Subject: Inspection ROV with arm, 300 m

Hello,

We fit out underwater inspection systems. One of our customers runs a deep seawater intake in a fjord, beyond the reach of divers, and needs a tethered inspection ROV for 300 m with a five-function electric arm. It will check screens, swap sensors and turn valve handles. Similar sites should bring sales to about 20 a year.

The ROV must stay sealed to IP68 at 300 m. It also works in a freshwater reservoir. The launch cradle takes 1,100 mm in length, 700 in width and 850 in height; the arm may overhang the front. The hoist has a two-leg sling and allows 130 kg in air. The existing tether is 16 mm thick, comes from above, and carries 400 V DC at up to 8 A and one optical fibre.

Against the current we need 220 N forward and 140 N sideways and vertically. The arm must lift 10 kg at full reach, at least 550 mm from its base pivot to the middle of the grip. It should take handles up to 100 mm across, grip with 400 N at the fingertips, and turn valves at 8 N m for any number of turns. If power fails, the arm must neither sag nor drop its load, and the unladen vehicle must come up by itself.

The water is black. The pilot needs to see the hand from two directions, and to look 50° to each side and 75° up and down.

Service happens on a quay with hand tools. The arm and its electronics should come off as one unit, and a thruster must be replaceable without opening any electronics housing.

We are aiming at €75,000 for each vehicle. The builder is a small subsea machine shop with two fitters, and there is no money for moulds or dies.

Regards,
Systems purchasing

---

## What 300 m and 10 kg ask for

The sea presses with 1,025 × 9.81 × 300 = 3.02 MPa. The load weighs 98 N. I allow 8.5 kg for upper arm and forearm, acting halfway out.

At full reach the grip is 552 mm from the shoulder pin, which is 92 mm from the slew axis: 644 mm in all. The shoulder then needs 98 × 0.552 + 83 × 0.276 = 77 N m.

## Four choices that set the layout

| Question | Chosen | Alternative, and why it loses |
|---|---|---|
| Arm drive | Electric lead screws | Hydraulics: 3,700 N at 100 bar needs only a 22 mm bore, but also a pump, valves and hoses, which the price can't carry. Rotary gearmotors: 77 N m from a 2.3 N m unit needs another 33:1, and a brake |
| Thrusters | Four: two surge, one sway, one heave | Six at 48 V 10 A, with 480 W for the rest, draw 3,360 W, or 8.4 A from the tether |
| Thruster sealing | Oil-filled | Air-filled: the 12 mm shaft runs at 1.4 m/s at 2,200 rpm, while 100 bar lip seals stop at 0.2 m/s |
| Frame | PP sheet | Welded 316 tube, 30 × 2, about 12 m, flooded: 15 kg in water, so 19 l more foam, and welding labour |

The arm, its driver pod and its cables sit in a skid under the vehicle. Four link plates hold the skid, and dowels take the thrust. It comes away after the links' four upper screws, one plug and the three clips that hold the arm's leads under the bottom deck.

## Floating level, and coming up alone

A foam float lies on top; lead lies low in the skid's stern to balance the arm. Estimated mass is 115.5 kg against 113.5 l displaced, which leaves the vehicle 0.8 kg light in sea water. One 2.6 kg weight comes off for fresh water.

Buoyancy acts 92 mm above weight, so the greatest righting moment is 115.5 × 9.81 × 0.092 = 104 N m. The surge thrusters push 170 mm above the centre of drag. On a short tether their full 330 N gives 56 N m, enough to pitch the vehicle past 30°. The control board therefore holds surge at 270 N and tilt at 30°.

Each thruster has a 142 mm duct. For 165 N the jet runs at √(165 / (1,025 × 0.0158)) = 3.2 m/s and carries 263 W; the shaft gives 415 W. One compensator keeps the oil in all four 0.3 to 0.7 bar above the sea, so the face seals see almost no pressure and leak outward.

## One screw drive, used three times

Slew, shoulder and elbow share motor, screw, bearings and rod, which saves drawings, spares and money. Force is 2.3 N m × 2π × 0.39 / 1.5 mm = 3,757 N, of which I count on 3,700 N. The Tr8 × 1.5 screw should lock itself, as its efficiency is under 0.5. A needle thrust bearing on each side of its collar takes the force.

| Axis | Needs | Has at its worst position |
|---|---|---|
| Slew, vehicle tilted 30° | (98 × 0.644 + 83 × 0.368) × sin 30° = 47 N m | Pushing against the sea's 465 N: 3,235 N × 17 mm = 55 N m |
| Shoulder | 77 N m | Lifts by pulling: 3,700 N × 27 mm = 100 N m |
| Elbow | 98 × 0.308 + 39 × 0.154 = 36 N m | Lifts by pushing: 3,235 N × 14.5 mm = 47 N m |
| Wrist | 8 N m | 3.6 × 54/18, less gear loss = 10.3 N m |
| Jaw | 400 N | 1,850 × 22/82 = 496 N at each tip when shut; 39.4 N m / 87.7 mm = 449 N half open |
| Tilt | imbalance and seal friction, to be tested | 3 N m |
| Pan | seal friction, to be tested | 3 N m |

The drivers cut off a tenth above rated force, at 4,070 N. The sea adds 465 N on a 14 mm rod, so the arm's pins take 4,540 N. A long pin, free to tilt at its ends, bears 4,540/4 × 102.9 / 398 = 293 MPa. Annealed 316 yields at 205, so these pins are 17-4PH, at 725.

## A hand that turns without end

A push rod through the hollow wrist spindle works the jaw, so no wire crosses the wrist. A swivel lets the rod turn while the nut stands still. The 16 mm stroke opens the tips 128 mm. The rod's 4.7 mm neck bears 4,154 / 17.35 = 239 MPa.

## Dry housings

The main pod is a 180 mm tube with a 10 mm wall: 3.02 × 90/10 = 27 MPa, and 36 where the seal bores leave 7.5 mm. Its 20 mm caps bear 1.24 × 3.02 × (82.5/20)² = 64 MPa before the ports raise it. Each cap has two O-rings, and a vent plug allows a vacuum test.

A zoom camera and two lamps pan and tilt under the nose. A second camera rides on the forearm, to show the hand from another direction once it is canted inward. A low-light camera and two fixed lamps look ahead.

## Pieces for twenty vehicles a year

| Family | Material | Process and what it asks |
|---|---|---|
| Frame, decks, skid | PP | Routed sheet; flat plates, joined by barrel nuts |
| Floats | Foam | Routed; no closed hollows |
| Bumpers | HDPE | Milled sheet |
| Pods, thruster housings, arm | Aluminium 6061-T6 | Turned or milled; pods and arm plates hard anodised |
| Camera head's housings and shafts, actuator rods | 316 | Turned; seal tracks on the rods ground |
| Arm and finger pins (not the slew pin), push rod | 17-4PH | Turned, all but the link pins from aged bar; most of them ground |
| Thruster clamps, rod guides | Acetal | Milled or turned |
| Ducts, propellers | PA12 | Sintered powder; no mould for 80 ducts a year |
| Windows | Acrylic | Turned and polished |
| Wrist gears | 42CrMo4 | Hobbed |

Motors, gearheads, bearings, seals, connectors, compensator, converter and camera modules are bought.

## Leads and hoses

Each thruster, actuator, lamp and camera has its own plug-in lead, and the connectors are keyed by kind of service. Four of the arm's five leads hang in a bight behind the skid's tie rod, which pays out as the arm slews. Four hoses join the thrusters to the compensator.

## Building and servicing it

1. Build the pods, thrusters, cameras and camera head, and vacuum-test the pods.
2. Build the actuators and jaw. Press the wrist spindle into its front bearing before the rear one goes in, so that no pressing force passes the balls.
3. Build up the arm and bolt it to the skid floor through steel sleeves, so that no PP lies in the clamped stack.
4. Add pod, sides and tie rod.
5. Fill the frame, close it, bolt on bumpers and float, lower it onto the skid's dowels and link it.
6. Fit leads and hoses, fill and bleed the thrusters, and trim in water.

A thruster comes out after its plug, hose and clamp. For surge and sway the lift eyes, the tether and the float come off first, as the clamps' screws lie under the float.

## Check against the order

| Target | Verdict |
|---|---|
| 300 m, IP68 | To be tested |
| Fresh water | To be tested: only about 0.4 kg light with one weight off |
| 1,100 × 700 × 850 mm | Met: 964 × 604 × 772, arm apart |
| 130 kg, two-leg sling | Met as drawn: 115.5 kg estimated, though over my 97.5 kg budget; two lift eyes. Battery, wrist brake and their foam have to fit into the 14.5 kg left |
| 16 mm tether, 400 V, 8 A, one fibre | Met: (2,496 + 200) / 400 = 6.7 A |
| 220 / 140 / 140 N | To be tested: 270 / 165 / 165 N expected, though at 30° of tilt only 270 × cos 30° = 234 N points forward; reverse thrust is unproven |
| 10 kg at full reach | Met by the arm's drives; missed when swimming freely |
| Reach 550 mm | Met: 644 |
| 100 mm handles | Missed for round ones: the tips open 128 mm, but at 100 mm the fingers slant by 33° a side and push a round handle out. The fingers must stay parallel as they open; the grip then has to be worked out anew |
| 400 N grip | To be tested: about 450 N at the weakest point of the travel, before pin friction; that is with slanting fingers, and parallel ones need their own sum |
| 8 N m, endless | To be tested: 10.3 N m before seal friction |
| Arm holds without power | Missed at the wrist: it has no brake, and an off-centre load may turn it. The wrist motor must get a brake that closes when power goes, in a longer forearm, as only 1 mm is free behind that motor, and the forearm's lead two more contacts, as its two motors take all 16; reach and joint loads then have to be worked out anew. To be tested at the other joints and the jaw, where the screws should lock |
| Rises unladen | To be tested: 0.8 kg light is under 1% of an estimated mass, so each vehicle is trimmed in water. Missed while the hand grips a fixed handle |
| Views | Sideways met: ±60° pan. Up and down missed: the head tilts ±90°, but at 75° the zoom camera's axis runs into the top deck 50 mm ahead of its pivot, and into the bottom deck 34 mm ahead. The head must move clear of both, and its view past the skid be worked out. Second direction missed: the grip's middle lies 43° off the forearm camera's axis, whose bezel cuts the view at about 25° in water. Clamps and saddle must cant it inward. Whether the arm hides the hand from the upper camera is to be tested |
| Arm off as a unit; thruster exchange | Met: four screws, one plug and three clips free the skid; a thruster's plug, hose and clamp all lie outside the pods |
| €75,000 | Not costed, nor are two fitters' hours for 20 a year; both must be worked out before release. Shared drives, four thrusters, sheet frame and no moulds serve it |

Weak spots, accepted where I name no change:

- Swimming, 10 kg at full reach ahead gives 98 N × 0.98 m = 96 N m, almost the whole righting moment. The pilot must draw the load in, or park and push down with the heave thruster. About the skid's front guard that gives 165 N × 0.50 m = 83 N m against the load's 98 N × 0.51 m = 50 N m; with the arm out to the left it has to be tried. More foam and lead would steady it, but the hoist leaves only 14.5 kg, and battery, wrist brake and their foam come out of that first. Question to the buyer: is 10 kg at full reach enough when parked?
- A self-locking jaw that grips a fixed handle won't let go if power fails. A back-up battery must then let the pilot open the hand over the fibre, and do nothing else; its size and room in the main pod have to be worked out, and the pod needs a relief valve, as a faulty battery gives off gas. A cut tether takes the fibre with it: the buyer must say whether the hand may then open by itself, though it could drop a load. The model that follows still lacks battery, wrist brake, parallel fingers, a canted forearm camera and a clear view up and down, and can't be released without all five, nor without foam to carry them, as their weight could use up the 0.8 kg that brings the vehicle up.
- With the arm out and empty, the vehicle floats 4° nose down.
- The arm's joints have no position sensors; the pilot drives it by rate, by eye.
- The push rod's notch leaves a factor of only about 1.4 to yield, so rod and pins need a load test.
- The arm drivers' temperature needs a test in the closed pod.

design.py (build123d, millimetres) builds the pieces and their assembly, and ends with product, the parts list, where each made piece names the folder of its shop programs. Its other words: bodies: what moves as one, the first standing still; joins: how the copies of a body hold; joints: a tree, each at 0 in the pose drawn; loops: pins that close a linkage; couples: gears, screws, belts and cables; cables: drawn only; order: each copy with the way it comes from, and how far; show: about six seconds of the product at work; yearly: how many are made in a year; spec: the ratings, loads, sizes and flows of such a product; drives: what moves each axis; tools: tool points with their payload; balances: it walks, flies, swims or balances. Part 1 of 5:

FILE: design.py
"""Inspection ROV for 300 m, with a five-function electric arm in its tool skid. The nose points to -y."""

import math

from build123d import *


UP, DOWN, LEFT, RIGHT, FORE, AFT = (0, 0, 1), (0, 0, -1), (-1, 0, 0), (1, 0, 0), (0, -1, 0), (0, 1, 0)
ON, UNDER = (Align.CENTER, Align.CENTER, Align.MIN), (Align.CENTER, Align.CENTER, Align.MAX)

# ---------------------------------------------------------------- shop standards
PITCH = {3: 0.5, 4: 0.7, 5: 0.8, 6: 1, 8: 1.25, 10: 1.5, 12: 1.75}
CLEAR = {3: 3.4, 4: 4.5, 5: 5.5, 6: 6.6, 8: 9}
EDGE = 0.4  # lead-in on turned edges and reamed seats
CENTRE = (2, 3.5)  # centre hole of long shafts: radius and depth
PLAY = 0.05  # comes off each running shaft and spigot
TIGHT = 0.005  # on the radius of a bearing's seats
PRESS = 0.02  # comes off the reamed hole of a dowel
WASHER, THICK_WASHER = {4: 0.8, 5: 1, 6: 1.6, 8: 1.6}, {6: (17, 3), 8: (21, 4)}
GLAND = {2: (1.6, 2.65), 3: (2.4, 4)}  # O-ring cord: depth and width of its groove
PORT, PORT_PITCH, PORT_THREAD = 11.11, 1.27, 12  # 7/16-20 UNF bulkhead connector
TETHER_PORT, TETHER_PORT_PITCH = 20, 1.5  # M20 x 1.5 hybrid bulkhead connector
CUP_SEAL, CUP_ENTRY = 64, 65.2  # head and compass: the O-ring passes the radial screw holes untouched in the wider entry
BUTTON_ANODE, ANODE_THREAD = (20, 6), (5, 7)
SOCKET_TIP, PLUG_LENGTH, ELBOW_PLUG_RISE, ELBOW_PLUG_REACH = 19, 48, 22.5, 46
TETHER, LEAD_D, THIN_LEAD = 16, 7, 5
SKID_HEIGHT = 59  # it swims with the tip of its jaw at the bottom; all heights below count from the skid's underside

# ---------------------------------------------------------------- frame and skid
PLATE, PLATE_ROUND = 20, 3
HALF = 285  # outer face of the side frames
INNER = HALF - PLATE
SKID_TOP, DECK_UNDER, DECK = 281, 615, 25
DECK_TOP, BELLY = DECK_UNDER + DECK, SKID_TOP + PLATE
NOSE, STERN, FRAME_STERN = -402, 365, 335
NOTCH, NOTCH_IN, NOTCH_OUT = 27, 86, 136  # recess in the nose: depth and half widths
BELLY_NOSE, BELLY_STERN = -315, 300
WINDOW_LOW, WINDOW_HIGH = 325, 585
POD_NOTCH = [(70, WINDOW_LOW, 60), (110, 312, 60), (160, 312, 60), (200, WINDOW_LOW, 60)]  # the main pod's cap and tray slide out through it
FRAME_OUTLINE = [(NOSE + 9, DECK_UNDER), (NOSE + 2, 560, 40), (-293, 362, 80), (-293, SKID_TOP, 35), (FRAME_STERN, SKID_TOP, 35), (FRAME_STERN, DECK_UNDER)]
FRAME_WINDOWS = [[(-356, WINDOW_HIGH, 20), (-197, WINDOW_LOW, 20), (-42, WINDOW_LOW, 14), (-212, WINDOW_HIGH, 20)],
                 [(-152, WINDOW_HIGH, 20), (14, WINDOW_LOW, 25), *POD_NOTCH, (250, WINDOW_LOW, 25), (250, WINDOW_HIGH, 25)]]
SKID_OUTLINE = [(-300, SKID_TOP, 20), (-405, 178, 40), (-400, 0, 25), (FRAME_STERN, 0, 25), (FRAME_STERN, SKID_TOP, 20)]
SKID_WINDOWS, SKID_WINDOW_Z = [(-180, -65), (-15, 115), (160, 300)], (50, 212)  # the arm pod's cap and tray slide out through the aft one
FLOOR_NOSE, FLOOR_STERN, FLOOR_UNDER = -520, FRAME_STERN, 3
FLOOR_TOP, FLOOR_MID = FLOOR_UNDER + PLATE, FLOOR_UNDER + PLATE / 2
TOP_SCREWS, BELLY_SCREWS, FLOOR_SCREWS = (-372, -178, 272), (-245, -20, 250), (-345, -40, 290)
BARREL_D, BARREL_IN = 10, 20  # barrel nuts, and how far they lie from the plate's edge
LINK_Y, LINK_Z, LINK_WIDTH, LINK_THICK = (-215, 215), (236, 309), 24, 3
LINK_BUSH, LINK_BUSH_FLANGE = 12, (15, 2)  # the links are screwed down on steel bushes that go right through the plates
SHEAR_Y, SHEAR_D, SHEAR_LENGTH = (-130, 30), 10, 50  # dowels in the butting edges take the thrust, so that the links only carry weight
PLASTIC_PRESS = 0.1  # comes off the hole for a bush or dowel in PP
TIE_D, TIE_Y, TIE_Z = 12, -325, 220
GUARD_D, GUARD_WALL, GUARD_HALF, GUARD_BEND, GUARD_NOSE, GUARD_END = 20, 2, 250, 125, -572, -378
GUARD_SCREWS, GUARD_PLUG, GUARD_PLUG_PLAY = (-391, -419), 55, 0.3
TRIM_SIZE, TRIM_AT, TRIM_SCREWS = (135, 80, 3), (-265, 88), 90
BUMPER, BUMPER_HIGH, BUMPER_ROUND, BUMPER_IN, BUMPER_SIDE, DECK_CORNER = 17, 38, 12, 140, 110, 12
BUMPER_SCREWS, BUMPER_SIDE_SCREW, RAIL_SCREWS = (172, 250), 70, (-220, -75, 75, 220)
BUMPER_SUNK, BUMPER_BEVEL = 11, 10
RAIL_LENGTH, RAIL_Y = STERN - NOSE - 2 * BUMPER_SIDE - 2, (STERN + NOSE) / 2
LIP, LIP_ROUND, LIP_SCREWS = 26, 12, (-200, 0, 200)  # front edge guard
FLOAT_ROWS = [(680, 0, 0, 0), (689, 3, 2, 6), (698, 9, 6, 20), (709, 20, 12, 49), (721, 35, 20, 88), (733, 51, 29, 131), (743, 68, 39, 170), (749, 84, 49, 202), (752, 100, 60, 230)]  # height; set back at nose, side and stern
SUNK = {6: (13, 8.5), 8: (17, 10)}  # counterbores for a cap screw on its washer
FLOAT_CORNER, TUNNEL = 22, 33
FLOAT_BOLTS, FLOAT_SEAT = [(x, y) for x in (-215, 215) for y in (-160, 110)], 718
LIFT_AT, LIFT_SIZE, LIFT_SCREWS = [(-160, -100), (160, -100)], (130, 40, 12), 96  # a two-leg sling, abreast of the centre of gravity
LIFT_POST_D, LIFT_THREAD, LIFT_SEAT, LIFT_POCKET = 30, 24, 702, 120  # each eye stands on a post, level with the float's top, in a pocket that takes hand and shackle
TETHER_AT, ANODE_AT = (0, 192), (155, 255)
TETHER_HOLE, TETHER_PCD, TETHER_FLANGE, TETHER_PLATE, TETHER_PLATE_SCREWS = 40, 56, 8, (120, 70, 6), 96  # the tether's plug passes the hole

# P-clips: size, place on the plate, way out of the plate, and the leads' heading
CLIP_BAND, CLIP_WIDTH, CLIP_SCREW, CLIP_LEGS = 1.2, 10, 8, 2.6
DECK_CLIPS = {"deck right": (7, (65, 82, DECK_UNDER), DOWN, LEFT), "deck left": (7, (-45, 82, DECK_UNDER), DOWN, LEFT),
              "nose right": (7, (190, -176, DECK_UNDER), DOWN, LEFT), "nose left": (7, (95, -176, DECK_UNDER), DOWN, LEFT)}
BELLY_CLIPS = {"rim": (21, (250, -75, BELLY), UP, FORE), "bar": (21, (95, -150, BELLY), UP, LEFT), "tether": (TETHER, (0, 268, BELLY), UP, LEFT),
               "skid rim": (16, (240, -45, SKID_TOP), DOWN, FORE), "skid right": (16, (130, -268, SKID_TOP), DOWN, LEFT), "skid left": (16, (-70, -268, SKID_TOP), DOWN, LEFT)}

# Trim: foam in the noses of deck and skid and lead in the skid's stern balance the arm and the camera head.
# With leads and oil it weighs 115.5 kg and displaces 113.5 l of sea water, so that it rises slowly without power; for fresh water one weight comes off.
# Its buoyancy acts 92 mm above its weight, which rights it with 105 N m, and with the arm out it floats 4 degrees nose down.
# The surge thrusters push 170 mm above the frame's centre of drag and 250 mm below the tether's pull, so that a long tether's drag levels it.
# On a short tether the control board reads the tilt and holds surge at 270 N and 30 degrees, where the heave thruster still keeps the depth.
SKID_FOAM, SKID_FOAM_X, SKID_FOAM_Y, SKID_FOAM_SCREWS = (385, 180, 90), 67.5, (-353, -261), 130
SKID_FOAM_SLOPE = (140, 65)  # its right end falls away: length and drop
WEIGHT_SIZE, WEIGHT_PITCH, WEIGHT_STACKS = (140, 56, 30), 100, {(190, 306): 2, (190, 248): 1, (22, 306): 1}  # place and layers; all lie under the arm pod's way out
DECK_FOAM, DECK_FOAM_AT = (150, 150, 35), [(-170, -280), (170, -280)]

# ---------------------------------------------------------------- slit clamps: bore, wall, width, axis to foot, foot length, screw pitch, foot screw, its depth, pinch screw
POD_CLAMP = (180, 12, 20, 104, 170, 140, 8, 24, 6)
ARM_POD_CLAMP = (130, 10, 20, 120, 130, 100, 8, 24, 6)
SURGE_CLAMP = (56, 10, 20, 83, 64, 40, 8, 24, 6)
SWAY_CLAMP = (56, 10, 20, 101, 64, 40, 8, 24, 6)
LONG_CLAMP = (56, 10, 20, 129, 64, 0, 0, 0, 6)
LONG_CLAMP_HOLES = (96, 116)
LAMP_CLAMP = (56, 3, 14, 40, 40, 28, 5, 11.5, 4)
ZOOM_CLAMP = (74, 3, 14, 46, 52, 40, 5, 9.5, 4)
SLIT, EAR = 4.2, {4: 6, 6: 12}  # slit width; ear thickness by pinch screw

# ---------------------------------------------------------------- pods: diameter, wall, tube length, cap screw, screws a cap, cap's thickness
MAIN_POD, ARM_POD = (180, 10, 368, 4, 8, 20), (130, 10, 280, 3, 6, 14)  # at 300 m the main caps bear 115 MPa at their ports
SEAL_WALL, SEAL_LEAD_IN = 7.5, 1  # the seal bores clean 2.5 a side off the raw tube, behind a 30 degree lead-in
CAP_SPIGOT, CAP_SEALS, CAP_PLAY = 20, (-14, -6.5), 0.2
EARTH_AT, BOND_AT, BLIND_EARTH_AT = (-20, -44), (20, -44), (0, 64)  # studs inside the main pod: the tether's earth, and both ends of the bond to the blind cap
MAIN_POD_AT, ARM_POD_AT = (133, 135), (150, 230)  # connector end of the tube
POD_CLAMP_X, ARM_POD_CLAMP_X = (-120, 90), (-95, 105)
MAIN_PORTS = {"left surge": (-34, 56), "right surge": (0, 56), "nose camera": (34, 56),
              "sway": (-64, 22), "heave": (-32, 22), "head": (0, 22), "upper lamp": (32, 22), "lower lamp": (64, 22),
              "arm": (-64, -26), "left lamp": (-32, -26), "compass": (0, -26), "zoom camera": (32, -26), "right lamp": (64, -26),
              "vent": (-36, -57), "tether": (0, -60), "depth sensor": (36, -57)}
ARM_PORTS = {"slew": (-30, 34), "shoulder": (0, 41), "elbow": (30, 34), "link": (-42, 5), "forearm": (0, 9), "arm camera": (42, 5), "vent": (0, -38)}
MAIN_TRAY, ARM_TRAY = (120, 324, -14, 6), (94, 276, -20, 5)  # width, length, underside from the pod's axis, board places
TRAY, TRAY_FOOT, TRAY_RISE, TRAY_SCREWS, RAIL, BOSS = 6, 8, 12, 40, 7, 4
BOARD_WIDTH, BOARD_LENGTH, BOARD_THICK, BOARD_PITCH, BOARD_FIRST, BOARD_INSET = 90, 46, 1.6, 50, 50, 4
DRIVER_PLUGS = {"supply": (-31, -17.5), "motor": (32, 4), "Hall sensors": (-19, -17.5), "bus": (-33, -5.5)}
CONTROL_PLUGS = {"supply": (-30, 41), "head lamps": (-32, 26), "frame lamps": (-32, 12), "pan": (-33, -6), "tilt": (-33, -20), "multiplexer": (22, 27), "bus": (32, 4),
                 "depth sensor": (24, -16), "leak probe": (24, -28), "cameras and compass": (-31, -38)}
CONVERTER, CONVERTER_SCREWS = (104, 104, 40), 90  # bolted on paste to the blind cap, which passes its 200 W of loss to the sea
MUX, MUX_AT, MUX_SCREWS = (90, 60, 20), 230, 50
FUSE_HOLDER, FUSE_AT, FUSE_SCREWS = (14, 44, 14), (-25, 80), 32
LEAK_PROBE, LEAK_PROBE_AT = (16, 5, 3), (0, -73)  # stuck inside the main pod's connector cap, lower than the tether's socket
CAMERA_FUSE_Y, WIRE_HOLE, WIRE_HOLE_AT = 45, 6, (40, 17)  # the arm camera's fuse lies across the underside of the arm pod's tray

# ---------------------------------------------------------------- thrusters; z = 0 is the duct's inlet, +z the jet
MOTOR_D, MOTOR_BACK, MOTOR_FRONT, COLLAR_D, COLLAR_PCD = 56, -200, -30, 68, 60
STATOR, STATOR_D, ROTOR_BORE = (-136, -56), 50, 26
BANDS, MOTOR_PORT, MOTOR_ANODE = (-168, -134), 11, -13
TAIL_SEAM, TAIL_SPIGOT, TAIL_BORE, TAIL_PCD = -194, 8, 42, 49  # the tail cap comes off for the stator's plug
TAIL_WEB, LEAD_WAY, LEAD_WAY_AT, STATOR_PLUG = -161, 7, 16.5, (10, 16, 9)  # the web carries the tail bearing, and leads and oil pass it
OIL_PORT, OIL_PORT_AT, HOSE, ELBOW_RISE, ELBOW_REACH = 5, (-1, 14.5), 6, 8, 14  # one port takes the hose, the other the bleed screw
COMPENSATOR, COMPENSATOR_AT, COMPENSATOR_SCREWS, COMPENSATOR_PCD = (64, 90), (0, 122), 40, 36
TAIL_BEARING, NOSE_BEARING, NOSE_TIP, THRUSTER_FLANGE = -155, -40, 18, 6  # the nose bearing locates the shaft; the tail bearing floats on a wave washer
NOSE_RACE, WAVE, RETAINER, RETAINER_PCD = 9, 1.2, 3, 39
FACE_SEAL, FACE_SEAL_SEAT = 32.5, (23, 7)  # EN 12756 KU for a plain 12 mm shaft: fitted length; the seat's bore and depth
DUCT_BORE, DUCT_D, DUCT_LENGTH = 142, 160, 65
PROP_HUB, PROP_PITCH, PROP_PIN = (20, 48), 125, 23
BLADE = [(12, 24, 6), (30, 40, 4.6), (50, 50, 3.4), (66, 32, 2.4)]  # radius, chord, thickness
SURGE_AT, SWAY_AT, HEAVE_AT = (175, 270), (-197, -12), (0, -70, 662)  # the sway jet leaves through the left side frame's aft window
SURGE_GRIP, SWAY_GRIP = -62, -62

# ---------------------------------------------------------------- lamps and cameras: tube, length, bezel, bezel length, window's thickness, module's bore
LAMP, ZOOM, ARM_CAMERA = (56, 108, 63, 22, 14, 37), (74, 130, 81, 24, 18, 51), (36, 178, 40, 17, 10, 21)
OPTIC_SIZES = {"Lamp": LAMP, "Zoom": ZOOM, "Arm camera": ARM_CAMERA}
WINDOW_SEAL, BEZEL_LIP, BEZEL_HOLES, OPTIC_LENGTH, OPTIC_RING = -5, 4, 8, 40, 5
FIXED_LAMP_AT, FIXED_LAMP_GRIP = (-312, 367), -66
NOSE_CAMERA_AT, STRAP_Y, STRAP_SCREWS, STRAP_WIDTH = (-381, 652), -322, 78, 16
COMPASS_AT, COMPASS_CUP, COMPASS_TOP, COMPASS_PORT = (-143, -162), 43, 103, 19
COMPASS_DEEP, COMPASS_GAP = 18, 0.3  # the cover's spigot stands on the cup's floor, at 6 MPa, and its shoulder stays clear of the rim
BEZEL_SEAM = (-4, 0.5, 1.1)  # a turned line round each bezel: place, depth, width

# ---------------------------------------------------------------- camera head; z = 0 is the tilt axis
HEAD_AT, HEAD_D, PAN = (0, -277, 428), 72, -15
HEAD_TOP, HEAD_SEAM, HEAD_JOINT, HEAD_FOOT = DECK_UNDER - HEAD_AT[2], 150, 34, -30
HEAD_SCREWS = [(x, y) for x in (-40, 40) for y in (-15, 15)]
PAN_BEARINGS, PAN_MOTOR, PAN_PCD = 123, 110, 46
PAN_SLOT = 4.1  # a sliding fit on the pan gearmotor's 4 mm tang
TILT_SEAL, TILT_BEARING, TILT_BACKING = 6, 13.5, 2  # depths under the flats; a seal's backing ring bears 120 MPa at 300 m
HEAD_FLAT, HUB_END, SIDE_PLATE, HUB_SCREWS = 34, 49, 4, 22
TILT_MOTOR_SCREWS, HEAD_SCREW_Z = 48, 41
LAMP_RISE, HEAD_GRIP_Y, LAMP_MOUTH, ZOOM_MOUTH = 35, -30, -88, -84

# ---------------------------------------------------------------- arm
SLEW_AT, HEADING, SHOULDER, ELBOW = (-229, -438), 55, 41.5, 74.5  # heading from dead ahead, upper arm above level, elbow from folded
SLEW_RANGE, SHOULDER_RANGE, ELBOW_RANGE = (-50, 70), (0, 90), (0, 130)
PAD, BASE, GAP = 12, 25, 90.4  # GAP lies between the base plates, and between the upper arm's plates
BASE_LOW = FLOOR_TOP + PAD
BASE_MID, BASE_HIGH = BASE_LOW + BASE + GAP / 2, BASE_LOW + BASE + GAP
BASE_OUTLINE = [(-35, -35, 34), (35, -35, 34), (35, 52, 30), (80, 135, 40), (60, 275, 20), (-35, 275, 15)]
BASE_INSERTS, SLEW_TAIL = [(10, 76), (20, 132), (22, 192)], (28, 241)
BASE_BOLTS, BASE_THREAD, BASE_SLEEVE = [(14, 38), (48, 104), (61, 165), (-2, 162), (2, 258)], 17.5, 16  # they clamp on sleeves through floor and pad, not on the PP
BACKING_OUTLINE, BACKING_PLATE, PAD_EDGE = [(-8, 22, 8), (45, 22, 15), (92, 110, 30), (92, 275, 15), (-16, 275, 8), (-16, 130, 30)], 8, -17
WEB_X, WEB_THICK, WEB_SPAN, WEB_SCREWS = -26, 16, (62, 268), (80, 165, 250)
SLEW_PIN, SLEW_LEVER, SLEW_LEVER_ANGLE = 16, 37, 80
HUB, HUB_GAP, HUB_FRONT, CHEEK_GAP, CHEEK = 36, 16, 43, 64, 12
CHEEK_BACK, CHEEK_SCREW_X, CHEEK_SCREW_PITCH, CHEEK_RECESS = 22, 32, 18, (24, 1)
SHOULDER_AT, SHOULDER_LEVER, SHOULDER_LEVER_ANGLE = (92, 94), 46, 120  # the lever uses up the stroke, so that the actuator's own stops end the travel
ARM_LENGTH, ARM_DROP, ARM_STAGGER, ARM_PLATE, LOBE = 247, 60, 3, 22, 23
ARM_CROWN, ARM_HOLLOW = 41, -69
INSERT_BIG, INSERT_SMALL, INSERT_SPREAD, INSERT_DROP, INSERT_MID_DROP = 72, 48, 68, 20, 13
PIN, PIN_END, PIN_STUB, PIN_RECESS, PIN_RECESS_DEEP, SPACER_D = 16, 13, 19.5, 38, 2, 19.5
PIN_FILLET, PIN_THREAD, PIN_WAIST = 0.6, 15, (12, 18)  # the elbow's rod passes the waist of the elbow pin
BASE_ANODE, ARM_ANODE, ARM_CLIP = (55, 215), 26, (90, 20)
FOREARM_OFFSET, ELBOW_LEVER, ELBOW_LEVER_ANGLE = 95, 36.3, 23  # this lever uses up the stroke too

# linear actuator; z = 0 is its tail pin
EYE, EYE_WIDTH, BUSH_D, BUSH_BORE = 26, 14, 18, 16.05  # the bushes' bore is E10 when pressed in
CLOSED, STROKE, ROD_D, SCREW_D, LEAD = 208, 66, 14, 8, 1.5
CAN_D, CAN_END, CAN_PORT, CAN_FLAT, FLANGE_D, FLANGE_PCD, FLANGE_Z = 44, 10, 22, 21, 56, 50, 67
GEARHEAD_D, GEARHEAD_PCD, GEARHEAD_FACE, MOTOR_PLATE, DOWEL_R = 32, 26, 87, 7, 17.5  # 14 mm behind the motor take its plug and a turn of slack
THRUST_D, THRUST_RACE, THRUST_COLLAR = 24, 5.75, 3  # a needle thrust bearing on each side of the screw's collar
THRUST_FLOAT = 0.2  # end room of collar and bearings, so that the flange screws never clamp the needles
THRUST_Z, THRUST_PAIR = GEARHEAD_FACE + MOTOR_PLATE, 2 * THRUST_RACE + THRUST_COLLAR
NUT_LENGTH, NUT_HEAD, NUT_THREAD, NUT_D = 24, 6, 20, 17.9  # 16 turns, packed with grease: 13.5 MPa on the flanks at 3700 N
NUT_Z, SCREW_TIP, SEAL_Z, BARREL_END, GLAND_LENGTH = THRUST_Z + THRUST_PAIR + 0.5, 196, 184, 196, 6.5
BARREL, SLEW_BARREL = 38, 62

# forearm; z = 0 is level with the elbow pin, +z points to the jaw, -x to the elbow
FOREARM_D, FOREARM_BORE, FOREARM_SEAL, FOREARM_PCD, FOREARM_SCREWS = 104, 91, 92, 98, 10
FOREARM_BACK, TUBE_START, TUBE_END, NECK_D, NECK_END = -32, 20, 177, 66, 209.5
ELBOW_SCREWS, FOREARM_PORT = [(x, z) for x in (-25, 25) for z in (-17, 1)], -18
FOREARM_FLOOR, FOREARM_WELL = FOREARM_BACK + 4, 46  # the socket opens into the 14 mm behind the jaw motor, which take its plug and a turn of slack
JAW_GEARHEAD, JAW_NUT, JAW_PCD, JAW_STROKE = 46, 68, 42, 16  # the stroke opens the tips 128 mm
GEAR_PLATE, GEAR_PLATE_THICK, STANDOFF, STANDOFF_PCD = 139, 8, 20, 76
MODULE, PINION_TEETH, GEAR_TEETH, GEAR_Z, BACKLASH = 0.8, 18, 54, 156, 0.06
WRIST_CENTRES = MODULE * (PINION_TEETH + GEAR_TEETH) / 2
PINION_HUB, PINION_BEARING = 6, (10, 9)  # the gearhead's shaft runs on into a needle bearing HK0609 in the wrist housing
WRIST_BEARINGS, SPINDLE_FLANGE, SPINDLE_PCD, PUSH_ROD = (170, 191.5), 210, 35, 6
RELIEF_FILLET = 0.5  # in both corners of the push rod's thread reliefs
WRIST_LEDGE, WRIST_BACKING = WRIST_BEARINGS[1] + 7.5, 3  # the seal's backing ring bears 80 MPa at 300 m
JAW_PLATE, JAW_BASE, JAW_WIDE, JAW_DEEP, JAW_FLOOR = 216, 222, 80, 46, 236
JAW_SCREWS = [(x, y) for x in (-33, 33) for y in (-16, 16)]
JAW_PIN, JAW_PIVOT, JAW_LINK_X, JAW_LINK, CROSSHEAD_Z, JAW_TIP = 6, (31, 260), 9, 16, 228, 342
FINGER_CORE, FINGER_PLATE, FINGER_SCREWS, SCALLOPS = 16, 6, [(11, 323), (6.5, 334)], [(274, 6.5), (293, 6.5), (311, 5)]
CAMERA_OFFSET, CAMERA_MOUTH, CAMERA_GRIPS, CAMERA_CLAMP, CAMERA_BAND = 86, 202, (78, 118), 12, 162


# ================================================================ features
def polar(radius, angle, origin=(0, 0)):
    return origin[0] + radius * math.cos(math.radians(angle)), origin[1] + radius * math.sin(math.radians(angle))


def at(x, y, z, way=UP, across=None):
    """A place whose z axis points along way."""
    return Plane((x, y, z), x_dir=across or (AFT if abs(way[0]) > 0.9 else RIGHT), z_dir=way).location


def ring(pcd, count, z, way=UP, start=45):
    return [at(*polar(pcd / 2, start + 360 * k / count), z, way) for k in range(count)]


def outline(*corners):
    """A sketch through corners (x, y) or (x, y, radius)."""
    with BuildSketch() as sketch:
        Polygon(*[c[:2] for c in corners], align=None)
        for x, y, radius in (c for c in corners if len(c) > 2 and c[2]):
            fillet(sketch.vertices().sort_by_distance((x, y, 0))[0], radius)
    return sketch.sketch


def oblong(x0, x1, y0, y1, radius=0):
    return outline((x0, y0, radius), (x1, y0, radius), (x1, y1, radius), (x0, y1, radius))


def section(*points):
    """Half section (r, z) of a turned piece. Outer corners get a lead-in; a third number gives another chamfer, or if negative a radius."""
    turn = sum(a[0] * b[1] - a[1] * b[0] for a, b in zip(points, points[1:] + points[:1]))
    corners = []
    for before, here, after in zip(points[-1:] + points[:-1], points, points[1:] + points[:1]):
        p = Vector(here[:2])
        a, b = Vector(before[:2]) - p, Vector(after[:2]) - p
        square = here[0] > 0 and b.cross(a).Z * turn > 0 and abs(a.dot(b)) < 1e-6 and min(a.length, b.length) >= 1.2
        size = here[2] if len(here) > 2 else EDGE * square
        corners += [tuple(p + v.normalized() * size)[:2] for v in (a, b)] if size > 0 else [(*here[:2], -size)]
    return Plane.XZ * outline(*corners)


def groove(radius, z, depth, width):
    """Section points of a groove that starts at z; width is signed like the way the section runs."""
    return [(radius, z, 0), (radius - depth, z, 0), (radius - depth, z + width, 0), (radius, z + width, 0)]


def centre_hole(z):
    """Section points of a centre hole in the end at z."""
    return [(CENTRE[0], z), (0, z - CENTRE[1])]


def gland(diameter, middle, cord=2, play=PLAY):
    """Section points of an O-ring groove in a spigot whose section runs toward +z."""
    depth, width = GLAND[cord]
    return groove((diameter - play) / 2, middle - width / 2, depth - play / 2, width)


def cup_entry(rim, depth, up):
    """Section points from a cup's rim through its wider entry and a 20 degree cone to the seal's bore; up is the way into the cup."""
    return [(CUP_ENTRY / 2, rim), (CUP_ENTRY / 2, rim + up * depth), (CUP_SEAL / 2, rim + up * (depth + 1.7))]


def sleeve(bore_d, outer_d, z0, z1):
    return section((bore_d / 2, z0), (outer_d / 2, z0), (outer_d / 2, z1), (bore_d / 2, z1))


def bore(places, diameter, depth, lead_in=0):
    with Locations(*places):
        Cylinder(diameter / 2, depth, align=UNDER, mode=Mode.SUBTRACT)
        if lead_in:
            Cone(diameter / 2, diameter / 2 + lead_in, lead_in, align=UNDER, mode=Mode.SUBTRACT)


def tapped(places, thread, depth, pitch=None):
    """A blind thread, drilled 2.5 pitches deeper."""
    pitch = pitch or PITCH[thread]
    bore(places, thread, depth)
    bore(places, round(thread - pitch + 0.01, 1), depth + 2.5 * pitch)


def anode_seat(place):
    tapped([place], *ANODE_THREAD)


def countersunk(places, thread, depth):
    bore(places, CLEAR[thread], depth, (2.24 * thread - CLEAR[thread]) / 2)


def counterbored(places, thread, depth, head_d, head_depth):
    bore(places, CLEAR[thread], depth)
    bore(places, head_d, head_depth)


def barrel_joint(places, thickness):
    """The hole for a frame screw in a plate's edge, and the cross hole for its barrel nut."""
    bore(places, CLEAR[6], BARREL_IN + 14)
    nuts = [(place * Pos(0, 0, -BARREL_IN)).position for place in places]
    bore([at(p.X, p.Y, thickness) for p in nuts], BARREL_D, thickness)


def clip_place(size, point, out, heading):
    """The leads run along its y, and its screw lies toward +x."""
    return at(*point, out, tuple(Vector(heading).cross(Vector(out))))


def clip_screw(clip):
    return clip_place(*clip) * Pos(clip[0] / 2 + CLIP_SCREW, 0)


def clip_holes(clips, top):
    return [at(*tuple(clip_screw(clip).position)[:2], top) for clip in clips.values()]


def flats(half, z0, z1, normal=AFT):
    """Mills both sides of a turned piece down to half, from z0 to z1."""
    with Locations(*[Pos(Vector(normal) * side * (half + 40) + Vector(0, 0, z0)) for side in (-1, 1)]):
        Box(*((80, 200) if normal[0] else (200, 80)), z1 - z0, align=ON, mode=Mode.SUBTRACT)


def face_edges(part, z):
    return part.faces().filter_by(Plane.XY).filter_by_position(Axis.Z, z - 0.01, z + 0.01).edges()


def concave_corners(sketch):
    def hollow(v):
        probes = [Vector(*polar(0.3, a, (v.X, v.Y))) for a in range(5, 360, 15)]
        return sum(sketch.faces()[0].is_inside(p) for p in probes) > 13
    return [v for v in sketch.faces()[0].outer_wire().vertices() if hollow(v)]


def involute_teeth(teeth):
    """Spur gear of 20 degrees pressure angle, with a tooth on +x."""
    pitch_r = MODULE * teeth / 2
    base_r, tip_r, root_r = pitch_r * math.cos(math.radians(20)), pitch_r + MODULE, pitch_r - 1.25 * MODULE
    roll = lambda r: math.degrees(math.tan(a := math.acos(min(base_r / r, 1))) - a)
    half = lambda r: math.degrees((math.pi * MODULE / 2 - BACKLASH) / 2 / pitch_r) + roll(pitch_r) - roll(r)
    radii = [root_r + (tip_r - root_r) * k / 5 for k in range(6)]
    with BuildSketch() as sketch:
        with BuildLine():
            for middle in (360 * k / teeth for k in range(teeth)):
                rise, fall = ([polar(r, middle + side * half(r)) for r in radii] for side in (-1, 1))
                Spline(*rise)
                ThreePointArc(rise[-1], polar(tip_r, middle), fall[-1])
                Spline(*fall[::-1])
                ThreePointArc(fall[0], polar(root_r, middle + 180 / teeth), polar(root_r, middle + 360 / teeth - half(root_r)))
        make_face()
    return sketch.sketch


# ================================================================ frame, skid and float
def make_side_frame():
    """Drawn lying: x runs aft, y up."""
    with BuildPart() as frame:
        extrude(outline(*FRAME_OUTLINE), PLATE)
        for window in FRAME_WINDOWS:
            extrude(outline(*window), PLATE, mode=Mode.SUBTRACT)
        fillet(face_edges(frame, 0) + face_edges(frame, PLATE), PLATE_ROUND)
        barrel_joint([at(y, DECK_UNDER, PLATE / 2, AFT) for y in TOP_SCREWS], PLATE)
        bore([at(y, SKID_TOP + PLATE / 2, PLATE) for y in BELLY_SCREWS], CLEAR[6], PLATE)
        bore([at(y, LINK_Z[1], PLATE) for y in LINK_Y], LINK_BUSH - PLASTIC_PRESS, PLATE)
        bore([at(y, SKID_TOP, PLATE / 2, FORE) for y in SHEAR_Y], SHEAR_D + 0.2, SHEAR_LENGTH / 2 + 2, 1)
        bore([at(FIXED_LAMP_AT[0] - FIXED_LAMP_GRIP, FIXED_LAMP_AT[1] + side * LAMP_CLAMP[5] / 2, PLATE) for side in (-1, 1)], CLEAR[5], PLATE)
    return frame.part


def make_skid_side():
    """Drawn lying: x runs aft, y up."""
    with BuildPart() as side:
        extrude(outline(*SKID_OUTLINE), PLATE)
        for window in SKID_WINDOWS:
            extrude(oblong(*window, *SKID_WINDOW_Z, 38), PLATE, mode=Mode.SUBTRACT)
        fillet(face_edges(side, 0) + face_edges(side, PLATE), PLATE_ROUND)
        bore([at(y, FLOOR_MID, PLATE) for y in FLOOR_SCREWS] + [at(TIE_Y, TIE_Z, PLATE)], CLEAR[6], PLATE)
        bore([at(y, LINK_Z[0], PLATE) for y in LINK_Y], LINK_BUSH - PLASTIC_PRESS, PLATE)
        bore([at(y, SKID_TOP, PLATE / 2, AFT) for y in SHEAR_Y], SHEAR_D - PLASTIC_PRESS, SHEAR_LENGTH / 2, 0.5)
        bore([at(TRIM_AT[0] + end * TRIM_SCREWS / 2, TRIM_AT[1], PLATE) for end in (-1, 1)], 6, PLATE)
    return side.part


def edge_places(rows, z, half=INNER):
    return [at(side * half, y, z, (side, 0, 0)) for side in (-1, 1) for y in rows]


def foot_screws(clamp_sizes, x, y):
    return [(x, y + side * clamp_sizes[5] / 2) for side in (-1, 1)]


BASE_SCREWS = [(SLEW_AT[0] + x, SLEW_AT[1] + y) for x, y in BASE_BOLTS]
ARM_POD_SCREWS = [p for x in ARM_POD_CLAMP_X for p in foot_screws(ARM_POD_CLAMP, x, ARM_POD_AT[1])]
BELLY_CLAMP_SCREWS = [p for x in POD_CLAMP_X for p in foot_screws(POD_CLAMP, x, MAIN_POD_AT[1])]
SWAY_SCREWS = foot_screws(SWAY_CLAMP, SWAY_AT[0] - SWAY_GRIP, SWAY_AT[1])
SURGE_SCREWS = [(side * SURGE_AT[0] + end * SURGE_CLAMP[5] / 2, SURGE_AT[1] + SURGE_GRIP) for side in (-1, 1) for end in (-1, 1)]
GUARD_BOLTS = [(side * GUARD_HALF, y) for side in (-1, 1) for y in GUARD_SCREWS]
WEIGHT_HOLES = [(end * WEIGHT_PITCH / 2, 0) for end in (-1, 1)]
WEIGHT_SCREWS = [(x + shift, y) for x, y in WEIGHT_STACKS for shift, _ in WEIGHT_HOLES]
COMPENSATOR_HOLES = [(end * COMPENSATOR_SCREWS / 2, 0) for end in (-1, 1)]
COMPENSATOR_BOLTS = [(COMPENSATOR_AT[0] + shift, COMPENSATOR_AT[1]) for shift, _ in COMPENSATOR_HOLES]
SKID_FOAM_BOLTS = [(SKID_FOAM_X + k * SKID_FOAM_SCREWS, y) for y in SKID_FOAM_Y for k in (-1, 0, 1)]
LIFT_BOLTS = [(x + end * LIFT_SCREWS / 2, y) for x, y in LIFT_AT for end in (-1, 1)]
TETHER_PLATE_BOLTS = [(TETHER_AT[0] + end * TETHER_PLATE_SCREWS / 2, TETHER_AT[1]) for end in (-1, 1)]


def make_skid_floor():
    with BuildPart() as floor:
        extrude(outline((-INNER, FLOOR_STERN, 5), (-INNER, -455, 60), (-215, FLOOR_NOSE, 40), (235, FLOOR_NOSE, 30), (INNER, -470, 60), (INNER, FLOOR_STERN, 5)), PLATE)
        for window in [(-205, 205, -150, 50), (-70, 80, 80, 240)]:  # the front one is the heave jet's way
            extrude(oblong(*window, 40), PLATE, mode=Mode.SUBTRACT)
        barrel_joint(edge_places(FLOOR_SCREWS, PLATE / 2), PLATE)
        bore([at(x, y, PLATE) for x, y in BASE_SCREWS], BASE_SLEEVE, PLATE)
        counterbored([at(x, y, 0, DOWN) for x, y in ARM_POD_SCREWS], 8, PLATE, *SUNK[8])
        counterbored([at(x, y, 0, DOWN) for x, y in SKID_FOAM_BOLTS], 6, PLATE, *SUNK[6])
        countersunk([at(x, y, PLATE) for x, y in GUARD_BOLTS], 6, PLATE)
        bore([at(x, y, PLATE) for x, y in WEIGHT_SCREWS], 6, PLATE)
    return floor.part


def make_skid_float():
    """Drawn lying: y is up from the skid's floor, z = 0 its back."""
    half, high, thick = SKID_FOAM[0] / 2, *SKID_FOAM[1:]
    with BuildPart() as foam:
        extrude(outline((-half, 0, 15), (half, 0, 15), (half, high - SKID_FOAM_SLOPE[1], 30), (half - SKID_FOAM_SLOPE[0], high, 60), (-half, high, 30)), thick)
        fillet(face_edges(foam, thick), BUMPER_ROUND)
        for x in (-SKID_FOAM_SCREWS, 0, SKID_FOAM_SCREWS):
            bore([at(x, 0, thick / 2, FORE)], CLEAR[6], BARREL_IN + 16)
            bore([at(x, BARREL_IN, 0, DOWN)], BARREL_D - 0.3, (thick + PLATE) / 2)
    return foam.part


def make_belly_plate():
    """The front cross plate, and behind it the ladder that carries the pod and the leads."""
    with BuildPart() as plate:
        extrude(oblong(-INNER, INNER, BELLY_NOSE, BELLY_STERN, 5), PLATE)
        for window in [(-222, 80, -235, 20), (110, 215, -235, 20), (-85, 55, 55, 235)]:
            extrude(oblong(*window, 20), PLATE, mode=Mode.SUBTRACT)
        barrel_joint(edge_places(BELLY_SCREWS, PLATE / 2), PLATE)
        bore([at(x, y, PLATE) for x, y in BELLY_CLAMP_SCREWS], CLEAR[8], PLATE)
        bore([at(*ANODE_AT, PLATE)], 6, PLATE)
        bore(clip_holes(BELLY_CLIPS, PLATE), 4, PLATE)
        tapped([at(x, BELLY_NOSE, PLATE / 2, FORE) for x in LIP_SCREWS], 6, 22)
    return plate.part


def deck_plan(nose=0, side=0, stern=0, corner=DECK_CORNER):
    x, y0, y1 = HALF - side, NOSE + nose, STERN - stern
    return outline((-x, y1, corner), (-x, y0, corner), (-NOTCH_OUT, y0, 12), (-NOTCH_IN, y0 + NOTCH, 40),
                   (NOTCH_IN, y0 + NOTCH, 40), (NOTCH_OUT, y0, 12), (x, y0, corner), (x, y1, corner))


def bumper_places(z, out=0):
    """Where the screws of the corner bumpers and side rails enter the top deck's edge."""
    ends = [at(side * x, y + way[1] * out, z, way) for y, way in ((NOSE, FORE), (STERN, AFT)) for side in (-1, 1) for x in BUMPER_SCREWS]
    return ends + edge_places([NOSE + BUMPER_SIDE_SCREW, STERN - BUMPER_SIDE_SCREW] + [RAIL_Y + y for y in RAIL_SCREWS], z, HALF + out)


def deck_foam_plan(play=0):
    x, y = (size / 2 - play for size in DECK_FOAM[:2])
    return oblong(-x, x, -y, y, 20 - play)


def make_deck_float():
    """Bonded under the float, it reaches down through a window in the deck."""
    with BuildPart() as foam:
        extrude(deck_foam_plan(1), DECK_FOAM[2])
    return foam.part


def make_top_deck():
    trough = DECK_TOP - (NOSE_CAMERA_AT[1] - LAMP[0] / 2)
    with BuildPart() as deck:
        extrude(deck_plan(), DECK)
        extrude(Pos(0, 0, DECK) * oblong(-29, 29, NOSE, -180, 8), -trough, mode=Mode.SUBTRACT)  # bed of the nose camera
        extrude(oblong(-33, 33, NOSE, NOSE_CAMERA_AT[0] + LAMP[3], 8), DECK, mode=Mode.SUBTRACT)
        for window in [(-14, 60, -215, -165), (110, 235, 30, 90), (-235, -110, 30, 90)]:
            extrude(oblong(*window, 12), DECK, mode=Mode.SUBTRACT)
        for x, y in DECK_FOAM_AT:
            extrude(Pos(x, y) * deck_foam_plan(), DECK, mode=Mode.SUBTRACT)
        bore([at(*HEAVE_AT[:2], DECK)], DUCT_D + 2, DECK)
        bore([at(x, y, DECK) for x, y in LIFT_AT], LIFT_POST_D + 0.2, DECK)
        bore([at(*TETHER_AT, DECK)], TETHER_HOLE, DECK)
        bore([Pos(TETHER_AT) * p for p in ring(TETHER_PCD, 4, DECK)], CLEAR[6], DECK)
        bore([at(x, y, DECK) for x, y in TETHER_PLATE_BOLTS], 6, DECK)
        bore(clip_holes(DECK_CLIPS, DECK), 4, DECK)
        counterbored([at(side * (INNER + PLATE / 2), y, DECK) for side in (-1, 1) for y in TOP_SCREWS], 6, DECK, *SUNK[6])
        counterbored([at(x, y, DECK) for x, y in COMPENSATOR_BOLTS], 6, DECK, *SUNK[6])
        counterbored([at(x, y, DECK) for x, y in SURGE_SCREWS + SWAY_SCREWS + [COMPASS_AT]], 8, DECK, *SUNK[8])
        bore([at(x, y, DECK) for x, y in FLOAT_BOLTS + LIFT_BOLTS], 8, DECK)
        bore([at(HEAVE_AT[0], HEAVE_AT[1] + y, DECK) for y in LONG_CLAMP_HOLES], 8, DECK)
        bore([at(HEAD_AT[0] + x, HEAD_AT[1] + y, DECK) for x, y in HEAD_SCREWS], 6, DECK)
        bore([at(side * STRAP_SCREWS / 2, STRAP_Y, DECK) for side in (-1, 1)], 6, DECK)
        tapped(bumper_places(DECK / 2), 6, 20)
    return deck.part


def make_float():
    """Rigid closed-cell foam; z = 0 is its underside."""
    top, camera = FLOAT_ROWS[-1][0] - DECK_TOP, NOSE_CAMERA_AT[1] - DECK_TOP
    with BuildPart() as foam:
        extrude(deck_plan(corner=FLOAT_CORNER), FLOAT_ROWS[0][0] - DECK_TOP)
        loft([Pos(0, 0, z - DECK_TOP) * deck_plan(*back, FLOAT_CORNER + back[1] / 3) for z, *back in FLOAT_ROWS])
        with BuildSketch(Plane.XZ.offset(-NOSE)):
            with Locations((0, camera - 20)):
                SlotCenterToCenter(40, 2 * TUNNEL, rotation=90)
        extrude(amount=NOSE - STRAP_Y, mode=Mode.SUBTRACT)
        room = [(58, STRAP_Y - 14, 9), (58, STRAP_Y + 14, 9), (TUNNEL, STRAP_Y + 14, 5), (TUNNEL, -170, 12)]  # for the nose camera and its strap
        extrude(outline(*room, *[(-x, y, r) for x, y, r in room[::-1]]), camera + 44, mode=Mode.SUBTRACT)
        bore([at(*HEAVE_AT[:2], top)], DUCT_D + 12, top)
        bore([at(*TETHER_AT, top)], 76, top)  # well for the tether's termination
        bore([at(x, y, top) for x, y in LIFT_AT], LIFT_POST_D + 10, top)
        bore([at(x, y, top) for x, y in LIFT_AT], LIFT_POCKET, FLOAT_ROWS[-1][0] - LIFT_SEAT)
        counterbored([at(x, y, top) for x, y in FLOAT_BOLTS], 8, top, 30, FLOAT_ROWS[-1][0] - FLOAT_SEAT)
    return foam.part


def bumper_section(thick, high, radius):
    return outline((0, -high / 2), (thick, -high / 2, radius), (thick, high / 2, radius), (0, high / 2))


def make_corner_bumper():
    """The deck's corner is the origin; the legs run along +x and +y."""
    long, outer = HALF - BUMPER_IN, -BUMPER
    with BuildPart() as bumper:
        extrude(outline((long, 0), (0, 0, DECK_CORNER), (0, BUMPER_SIDE), (outer, BUMPER_SIDE), (outer, outer, DECK_CORNER + BUMPER), (long, outer)), BUMPER_HIGH / 2, both=True)
        rims = face_edges(bumper, BUMPER_HIGH / 2) + face_edges(bumper, -BUMPER_HIGH / 2)
        fillet([e for e in rims if min(e.bounding_box().min.X, e.bounding_box().min.Y) < outer + 0.1 and e.length > BUMPER + 1], BUMPER_ROUND)
        extrude(outline((long, outer), (long, outer + BUMPER_BEVEL), (long - BUMPER_BEVEL, outer)), BUMPER_HIGH / 2, both=True, mode=Mode.SUBTRACT)
        counterbored([at(HALF - x, outer, 0, FORE) for x in BUMPER_SCREWS] + [at(outer, BUMPER_SIDE_SCREW, 0, LEFT)], 6, BUMPER, SUNK[6][0], BUMPER_SUNK)
    return bumper.part


def make_side_rail():
    with BuildPart() as rail:
        extrude(bumper_section(BUMPER, BUMPER_HIGH, BUMPER_ROUND), RAIL_LENGTH / 2, both=True)
        counterbored([at(BUMPER, 0, z, RIGHT) for z in RAIL_SCREWS], 6, BUMPER, SUNK[6][0], BUMPER_SUNK)
    return rail.part


def make_edge_guard():
    with BuildPart() as guard:
        extrude(outline((-HALF, 0), (-HALF, -LIP, 18), (HALF, -LIP, 18), (HALF, 0)), LIP / 2, both=True)
        fillet([e for e in face_edges(guard, LIP / 2) + face_edges(guard, -LIP / 2) if e.center().Y < -0.1], LIP_ROUND)
        counterbored([at(x, -LIP, 0, FORE) for x in LIP_SCREWS], 6, LIP, SUNK[6][0], 14)
    return guard.part


def make_link_plate():
    span = LINK_Z[1] - LINK_Z[0]
    with BuildPart() as link:
        with BuildSketch():
            SlotCenterToCenter(span, LINK_WIDTH)
            with GridLocations(span, 0, 2, 1):
                Circle(CLEAR[8] / 2, mode=Mode.SUBTRACT)
        extrude(amount=LINK_THICK)
    return link.part

def drilled_plate(size, screw_pitch, screw):
    with BuildSketch() as sketch:
        RectangleRounded(*size[:2], 5)
        with GridLocations(screw_pitch, 0, 2, 1):
            Circle(CLEAR[screw] / 2, mode=Mode.SUBTRACT)
    return sketch.sketch


def make_trim_plate():
    with BuildPart() as plate:
        extrude(drilled_plate(TRIM_SIZE, TRIM_SCREWS, 6), TRIM_SIZE[2])
    return plate.part


def make_lift_plate():
    with BuildPart() as plate:
        extrude(drilled_plate(LIFT_SIZE, LIFT_SCREWS, 8), LIFT_SIZE[2])
        bore([at(0, 0, LIFT_SIZE[2])], 12, LIFT_SIZE[2])
    return plate.part


def make_lift_post():
    """Carries an eye from the lift plate up through deck and float; z = 0 lies on the plate."""
    r, top = LIFT_POST_D / 2, LIFT_SEAT - DECK_UNDER
    with BuildPart() as post:
        revolve(section((0, -20.5), (6, -20.5, 1), (6, -3, 0), (4.8, -3), (4.8, 0), (r, 0), (r, top), (0, top)))
        tapped([at(0, 0, top)], 12, LIFT_THREAD)
        bore([at(r, 0, top / 2, RIGHT)], 8, 2 * r)  # for a tommy bar
    return post.part


def make_tether_plate():
    """Lies under the deck, and spreads the tether's pull into it."""
    with BuildPart() as plate:
        extrude(drilled_plate(TETHER_PLATE, TETHER_PLATE_SCREWS, 6), TETHER_PLATE[2])
        bore([at(0, 0, TETHER_PLATE[2])], TETHER_HOLE, TETHER_PLATE[2])
        bore(ring(TETHER_PCD, 4, TETHER_PLATE[2]), 6, TETHER_PLATE[2])
    return plate.part


def make_tie_rod():
    with BuildPart() as rod:
        Cylinder(TIE_D / 2, 2 * INNER)
        tapped([at(0, 0, INNER), at(0, 0, -INNER, DOWN)], 6, 14)
    return rod.part


def make_skid_guard():
    with BuildPart() as guard:
        with BuildLine() as path:
            FilletPolyline((-GUARD_HALF, GUARD_END), (-GUARD_HALF, GUARD_NOSE), (GUARD_HALF, GUARD_NOSE), (GUARD_HALF, GUARD_END), radius=GUARD_BEND)
        with BuildSketch(Plane((-GUARD_HALF, GUARD_END, 0), z_dir=FORE)):
            Circle(GUARD_D / 2)
            Circle(GUARD_D / 2 - GUARD_WALL, mode=Mode.SUBTRACT)
        sweep(path=path.line)
        bore([at(x, y, GUARD_D / 2) for x, y in GUARD_BOLTS], CLEAR[6], GUARD_D / 2)
    return guard.part


def make_guard_plug():
    """Fills an end of the guard's tube and takes its screws; z = 0 is flush with the tube."""
    with BuildPart() as plug:
        r = (GUARD_D - GUARD_PLUG_PLAY) / 2 - GUARD_WALL
        revolve(section((0, -GUARD_PLUG), (r, -GUARD_PLUG, 1), (r, 0), (0, 0)))
        bore([at(r, 0, y - GUARD_END, RIGHT) for y in GUARD_SCREWS], 6, 2 * r)
    return plug.part


def pinch_x(sizes):
    return sizes[0] / 2 + sizes[1] + sizes[8] + 2


def make_clamp(sizes, cross_holes=()):
    """A ring that one screw draws shut across its slit on +x, on a foot toward -y."""
    bore_d, wall, width, foot, base, pitch, screw, depth, pinch = sizes
    outer, ears = bore_d / 2 + wall, EAR[pinch] + SLIT / 2
    with BuildSketch() as plan:
        Circle(outer)
        add(outline((-base / 2, -foot, 2), (base / 2, -foot, 2), (base / 2, -bore_d / 8), (-base / 2, -bore_d / 8)))
        add(oblong(0, pinch_x(sizes) + pinch + 1, -ears, ears, 2))
        fillet(concave_corners(plan), 2.6 if wall < 5 else 5.5)
        Circle(bore_d / 2, mode=Mode.SUBTRACT)
        add(oblong(0, 2 * outer, -SLIT / 2, SLIT / 2), mode=Mode.SUBTRACT)
    with BuildPart() as clamp:
        extrude(plan.sketch, width / 2, both=True)
        if screw:
            tapped([at(side * pitch / 2, -foot, 0, FORE) for side in (-1, 1)], screw, depth)
        bore([at(pinch_x(sizes), ears, 0, AFT)], CLEAR[pinch], ears)
        bore([at(pinch_x(sizes), -SLIT / 2, 0, AFT)], pinch, EAR[pinch])
        for y in cross_holes:
            bore([at(0, -y, width / 2)], CLEAR[8], width)
    return clamp.part


# ================================================================ pods; the axis is z, +y is up
CONVERTER_HOLES = [(x * CONVERTER_SCREWS / 2, y * CONVERTER_SCREWS / 2) for x in (-1, 1) for y in (-1, 1)]


def pod_seal(pod):
    return round(pod[0] - 2 * SEAL_WALL)


def pod_screws(pod, z, way=UP):
    return ring(pod[0] - SEAL_WALL, pod[4], z, way, 180 / pod[4])


def make_pod_tube(pod):
    outer, wall, length, screw, *_ = pod
    ends, seal = [at(0, 0, 0), at(0, 0, -length, DOWN)], pod_seal(pod) / 2
    with BuildPart() as tube:
        Cylinder(outer / 2, length, align=UNDER)
        Cylinder(outer / 2 - wall, length, align=UNDER, mode=Mode.SUBTRACT)
        bore(ends, 2 * seal, CAP_SPIGOT + 2)
        with Locations(*ends):
            Cone(seal, seal + SEAL_LEAD_IN, SEAL_LEAD_IN / math.tan(math.radians(30)), align=UNDER, mode=Mode.SUBTRACT)
        tapped(pod_screws(pod, 0) + pod_screws(pod, -length, DOWN), screw, 3 * screw)
    return tube.part


def make_pod_cap(pod, ports=None, tray=None):
    """z = 0 lies on the tube's end."""
    seal, spigot, thick = pod_seal(pod), (pod_seal(pod) - CAP_PLAY) / 2, pod[5]
    with BuildPart() as cap:
        revolve(section((0, 0), (seal / 2 - 6, 0), (seal / 2 - 6, -CAP_SPIGOT), (spigot, -CAP_SPIGOT, 1), *[p for z in CAP_SEALS for p in gland(seal, z, 3, CAP_PLAY)],
                        (spigot, 0), (pod[0] / 2, 0), (pod[0] / 2, thick), (0, thick)))
        bore(pod_screws(pod, thick), CLEAR[pod[3]], thick)
        if ports:
            for user, (x, y) in ports.items():
                bore([at(x, y, thick)], TETHER_PORT if user == "tether" else PORT, thick)
            tapped([at(side * TRAY_SCREWS / 2, tray[2] + TRAY + TRAY_RISE / 2, 0, DOWN) for side in (-1, 1)] + [at(*stud, 0, DOWN) for stud in (EARTH_AT, BOND_AT) if pod is MAIN_POD], 4, 8)
        elif pod is MAIN_POD:
            tapped([at(x, y, 0, DOWN) for x, y in [*CONVERTER_HOLES, BLIND_EARTH_AT]], 4, 11)
        else:
            anode_seat(at(0, 0, thick))
    return cap.part


def board_holes(places=1):
    """Mounting holes of a board that takes so many places on a tray."""
    length = BOARD_LENGTH + (places - 1) * BOARD_PITCH
    return [(x * (BOARD_WIDTH / 2 - BOARD_INSET), y * (length / 2 - BOARD_INSET)) for x in (-1, 1) for y in (-1, 1)]


def board_layout(tray):
    """Middle and size of each board on a tray: drivers, and in the main pod the control board."""
    drivers = tray[3] - 2 * (tray is MAIN_TRAY)
    return [(BOARD_FIRST + k * BOARD_PITCH, 1) for k in range(drivers)] + [(BOARD_FIRST + (drivers + 0.5) * BOARD_PITCH, 2)] * (tray is MAIN_TRAY)


MUX_HOLES = [(x * MUX_SCREWS / 2, 0) for x in (-1, 1)]
FUSE_HOLES = [(0, y * FUSE_SCREWS / 2) for y in (-1, 1)]
UNIT_SCREWS = [(x + FUSE_AT[0], y + FUSE_AT[1]) for x, y in FUSE_HOLES] + [(x, y + MUX_AT) for x, y in MUX_HOLES]
CAMERA_FUSE_SCREWS = [(y, CAMERA_FUSE_Y) for _, y in FUSE_HOLES]
WIRE_HOLES = [at(side * WIRE_HOLE_AT[0], WIRE_HOLE_AT[1], TRAY) for side in (-1, 1)]


def make_tray(tray):
    """Heat-spreading plate; its foot at y = 0 is screwed to the connector cap."""
    width, length = tray[:2]
    bosses = [(x, middle + y) for middle, places in board_layout(tray) for x, y in board_holes(places)]
    with BuildPart() as plate:
        extrude(oblong(-width / 2, width / 2, 0, length, 3), TRAY)
        extrude(oblong(-TRAY_SCREWS / 2 - 10, TRAY_SCREWS / 2 + 10, 0, TRAY_FOOT), TRAY + TRAY_RISE)
        for x in {x for x, _ in bosses}:  # two rails carry the boards
            extrude(oblong(x - RAIL / 2, x + RAIL / 2, BOARD_FIRST - BOARD_LENGTH / 2, length - 1, 3), TRAY + BOSS)
        bore([at(x, y, TRAY + BOSS) for x, y in bosses], 3, TRAY + BOSS)
        bore([at(side * TRAY_SCREWS / 2, 0, TRAY + TRAY_RISE / 2, FORE) for side in (-1, 1)], CLEAR[4], TRAY_FOOT)
        countersunk([at(x, y, TRAY) for x, y in (UNIT_SCREWS if tray is MAIN_TRAY else CAMERA_FUSE_SCREWS)], 4, TRAY)
        if tray is ARM_TRAY:
            bore(WIRE_HOLES, WIRE_HOLE, TRAY, 0.5)
    return plate.part


def make_board(places=1):
    with BuildPart() as board:
        Box(BOARD_WIDTH, BOARD_LENGTH + (places - 1) * BOARD_PITCH, BOARD_THICK, align=ON)
        bore([at(x, y, BOARD_THICK) for x, y in board_holes(places)], 3.2, BOARD_THICK)
    return board.part


# ================================================================ thrusters
def make_thruster_body():
    r, seat = MOTOR_D / 2, STATOR_D / 2 + 0.025
    with BuildPart() as body:
        revolve(section((0, TAIL_WEB), (TAIL_BORE / 2, TAIL_WEB), (TAIL_BORE / 2, TAIL_SEAM, 0.8), (r, TAIL_SEAM), *[p for z in BANDS for p in groove(r, z - 1.5, 1, 3)], (r, MOTOR_FRONT - 16),
                        (COLLAR_D / 2, MOTOR_FRONT - 16), (COLLAR_D / 2, MOTOR_FRONT), (25.5, MOTOR_FRONT, 0.8), (25.5, MOTOR_FRONT - 11), (seat, MOTOR_FRONT - 12),
                        (seat, STATOR[0]), (23.5, STATOR[0]), (23.5, TAIL_BEARING + 6), (11.01, TAIL_BEARING + 6), (11.01, TAIL_BEARING - WAVE), (8.5, TAIL_BEARING - WAVE, 0),
                        (8.5, TAIL_BEARING - 3), (0, TAIL_BEARING - 3)))
        tapped(ring(COLLAR_PCD, 4, MOTOR_FRONT), 4, 10)
        tapped(ring(TAIL_PCD, 4, TAIL_SEAM, DOWN), 3, 7.5)
        bore(ring(2 * LEAD_WAY_AT, 2, TAIL_WEB, DOWN, 90), LEAD_WAY, TAIL_BEARING + 6 - TAIL_WEB)
    return body.part


def oil_port(side):
    return at(OIL_PORT_AT[0], side * OIL_PORT_AT[1], MOTOR_BACK, DOWN)


def make_thruster_tail():
    """Closes the room for the stator's plug, and carries socket, anode, hose and bleed screw."""
    r, spigot, end = MOTOR_D / 2, (TAIL_BORE - PLAY) / 2, TAIL_SEAM + TAIL_SPIGOT
    with BuildPart() as cap:
        revolve(section((0, MOTOR_BACK), (r, MOTOR_BACK), (r, TAIL_SEAM), (spigot, TAIL_SEAM), *gland(TAIL_BORE, TAIL_SEAM + TAIL_SPIGOT / 2), (spigot, end, 0.8), (0, end)))
        bore(ring(TAIL_PCD, 4, MOTOR_BACK, DOWN), CLEAR[3], TAIL_SEAM - MOTOR_BACK)
        bore([at(MOTOR_PORT, 0, MOTOR_BACK, DOWN)], PORT, end - MOTOR_BACK)
        bore([oil_port(side) for side in (-1, 1)], OIL_PORT, end - MOTOR_BACK)
        anode_seat(at(MOTOR_ANODE, 0, MOTOR_BACK, DOWN))
    return cap.part


def make_thruster_nose():
    """Takes the nose bearing from behind and the face seal's seat from the front; its tip shields the seal from line and weed."""
    spigot, flange, race, floor = (51 - PLAY) / 2, MOTOR_FRONT + THRUSTER_FLANGE, NOSE_BEARING + NOSE_RACE, PROP_HUB[0] - FACE_SEAL
    seat, mouth = FACE_SEAL_SEAT[0] / 2, floor + FACE_SEAL_SEAT[1]
    with BuildPart() as nose:
        revolve(section((16 - TIGHT, NOSE_BEARING), (spigot, NOSE_BEARING, 0.8), *gland(51, MOTOR_FRONT - 5), (spigot, MOTOR_FRONT), (COLLAR_D / 2, MOTOR_FRONT),
                        (COLLAR_D / 2, flange), (25, flange), (25, flange + 8), (16, NOSE_TIP), (13, NOSE_TIP), (13, mouth), (seat + 0.55, mouth, 0), (seat, mouth - 1.5), (seat, floor),
                        (6.6, floor), (6.6, race + 4), (13.5, race + 4), (13.5, race), (16 - TIGHT, race)))
        bore(ring(COLLAR_PCD, 4, flange), CLEAR[4], THRUSTER_FLANGE)
        tapped(ring(RETAINER_PCD, 3, NOSE_BEARING, DOWN, 0), 3, 6)
    return nose.part
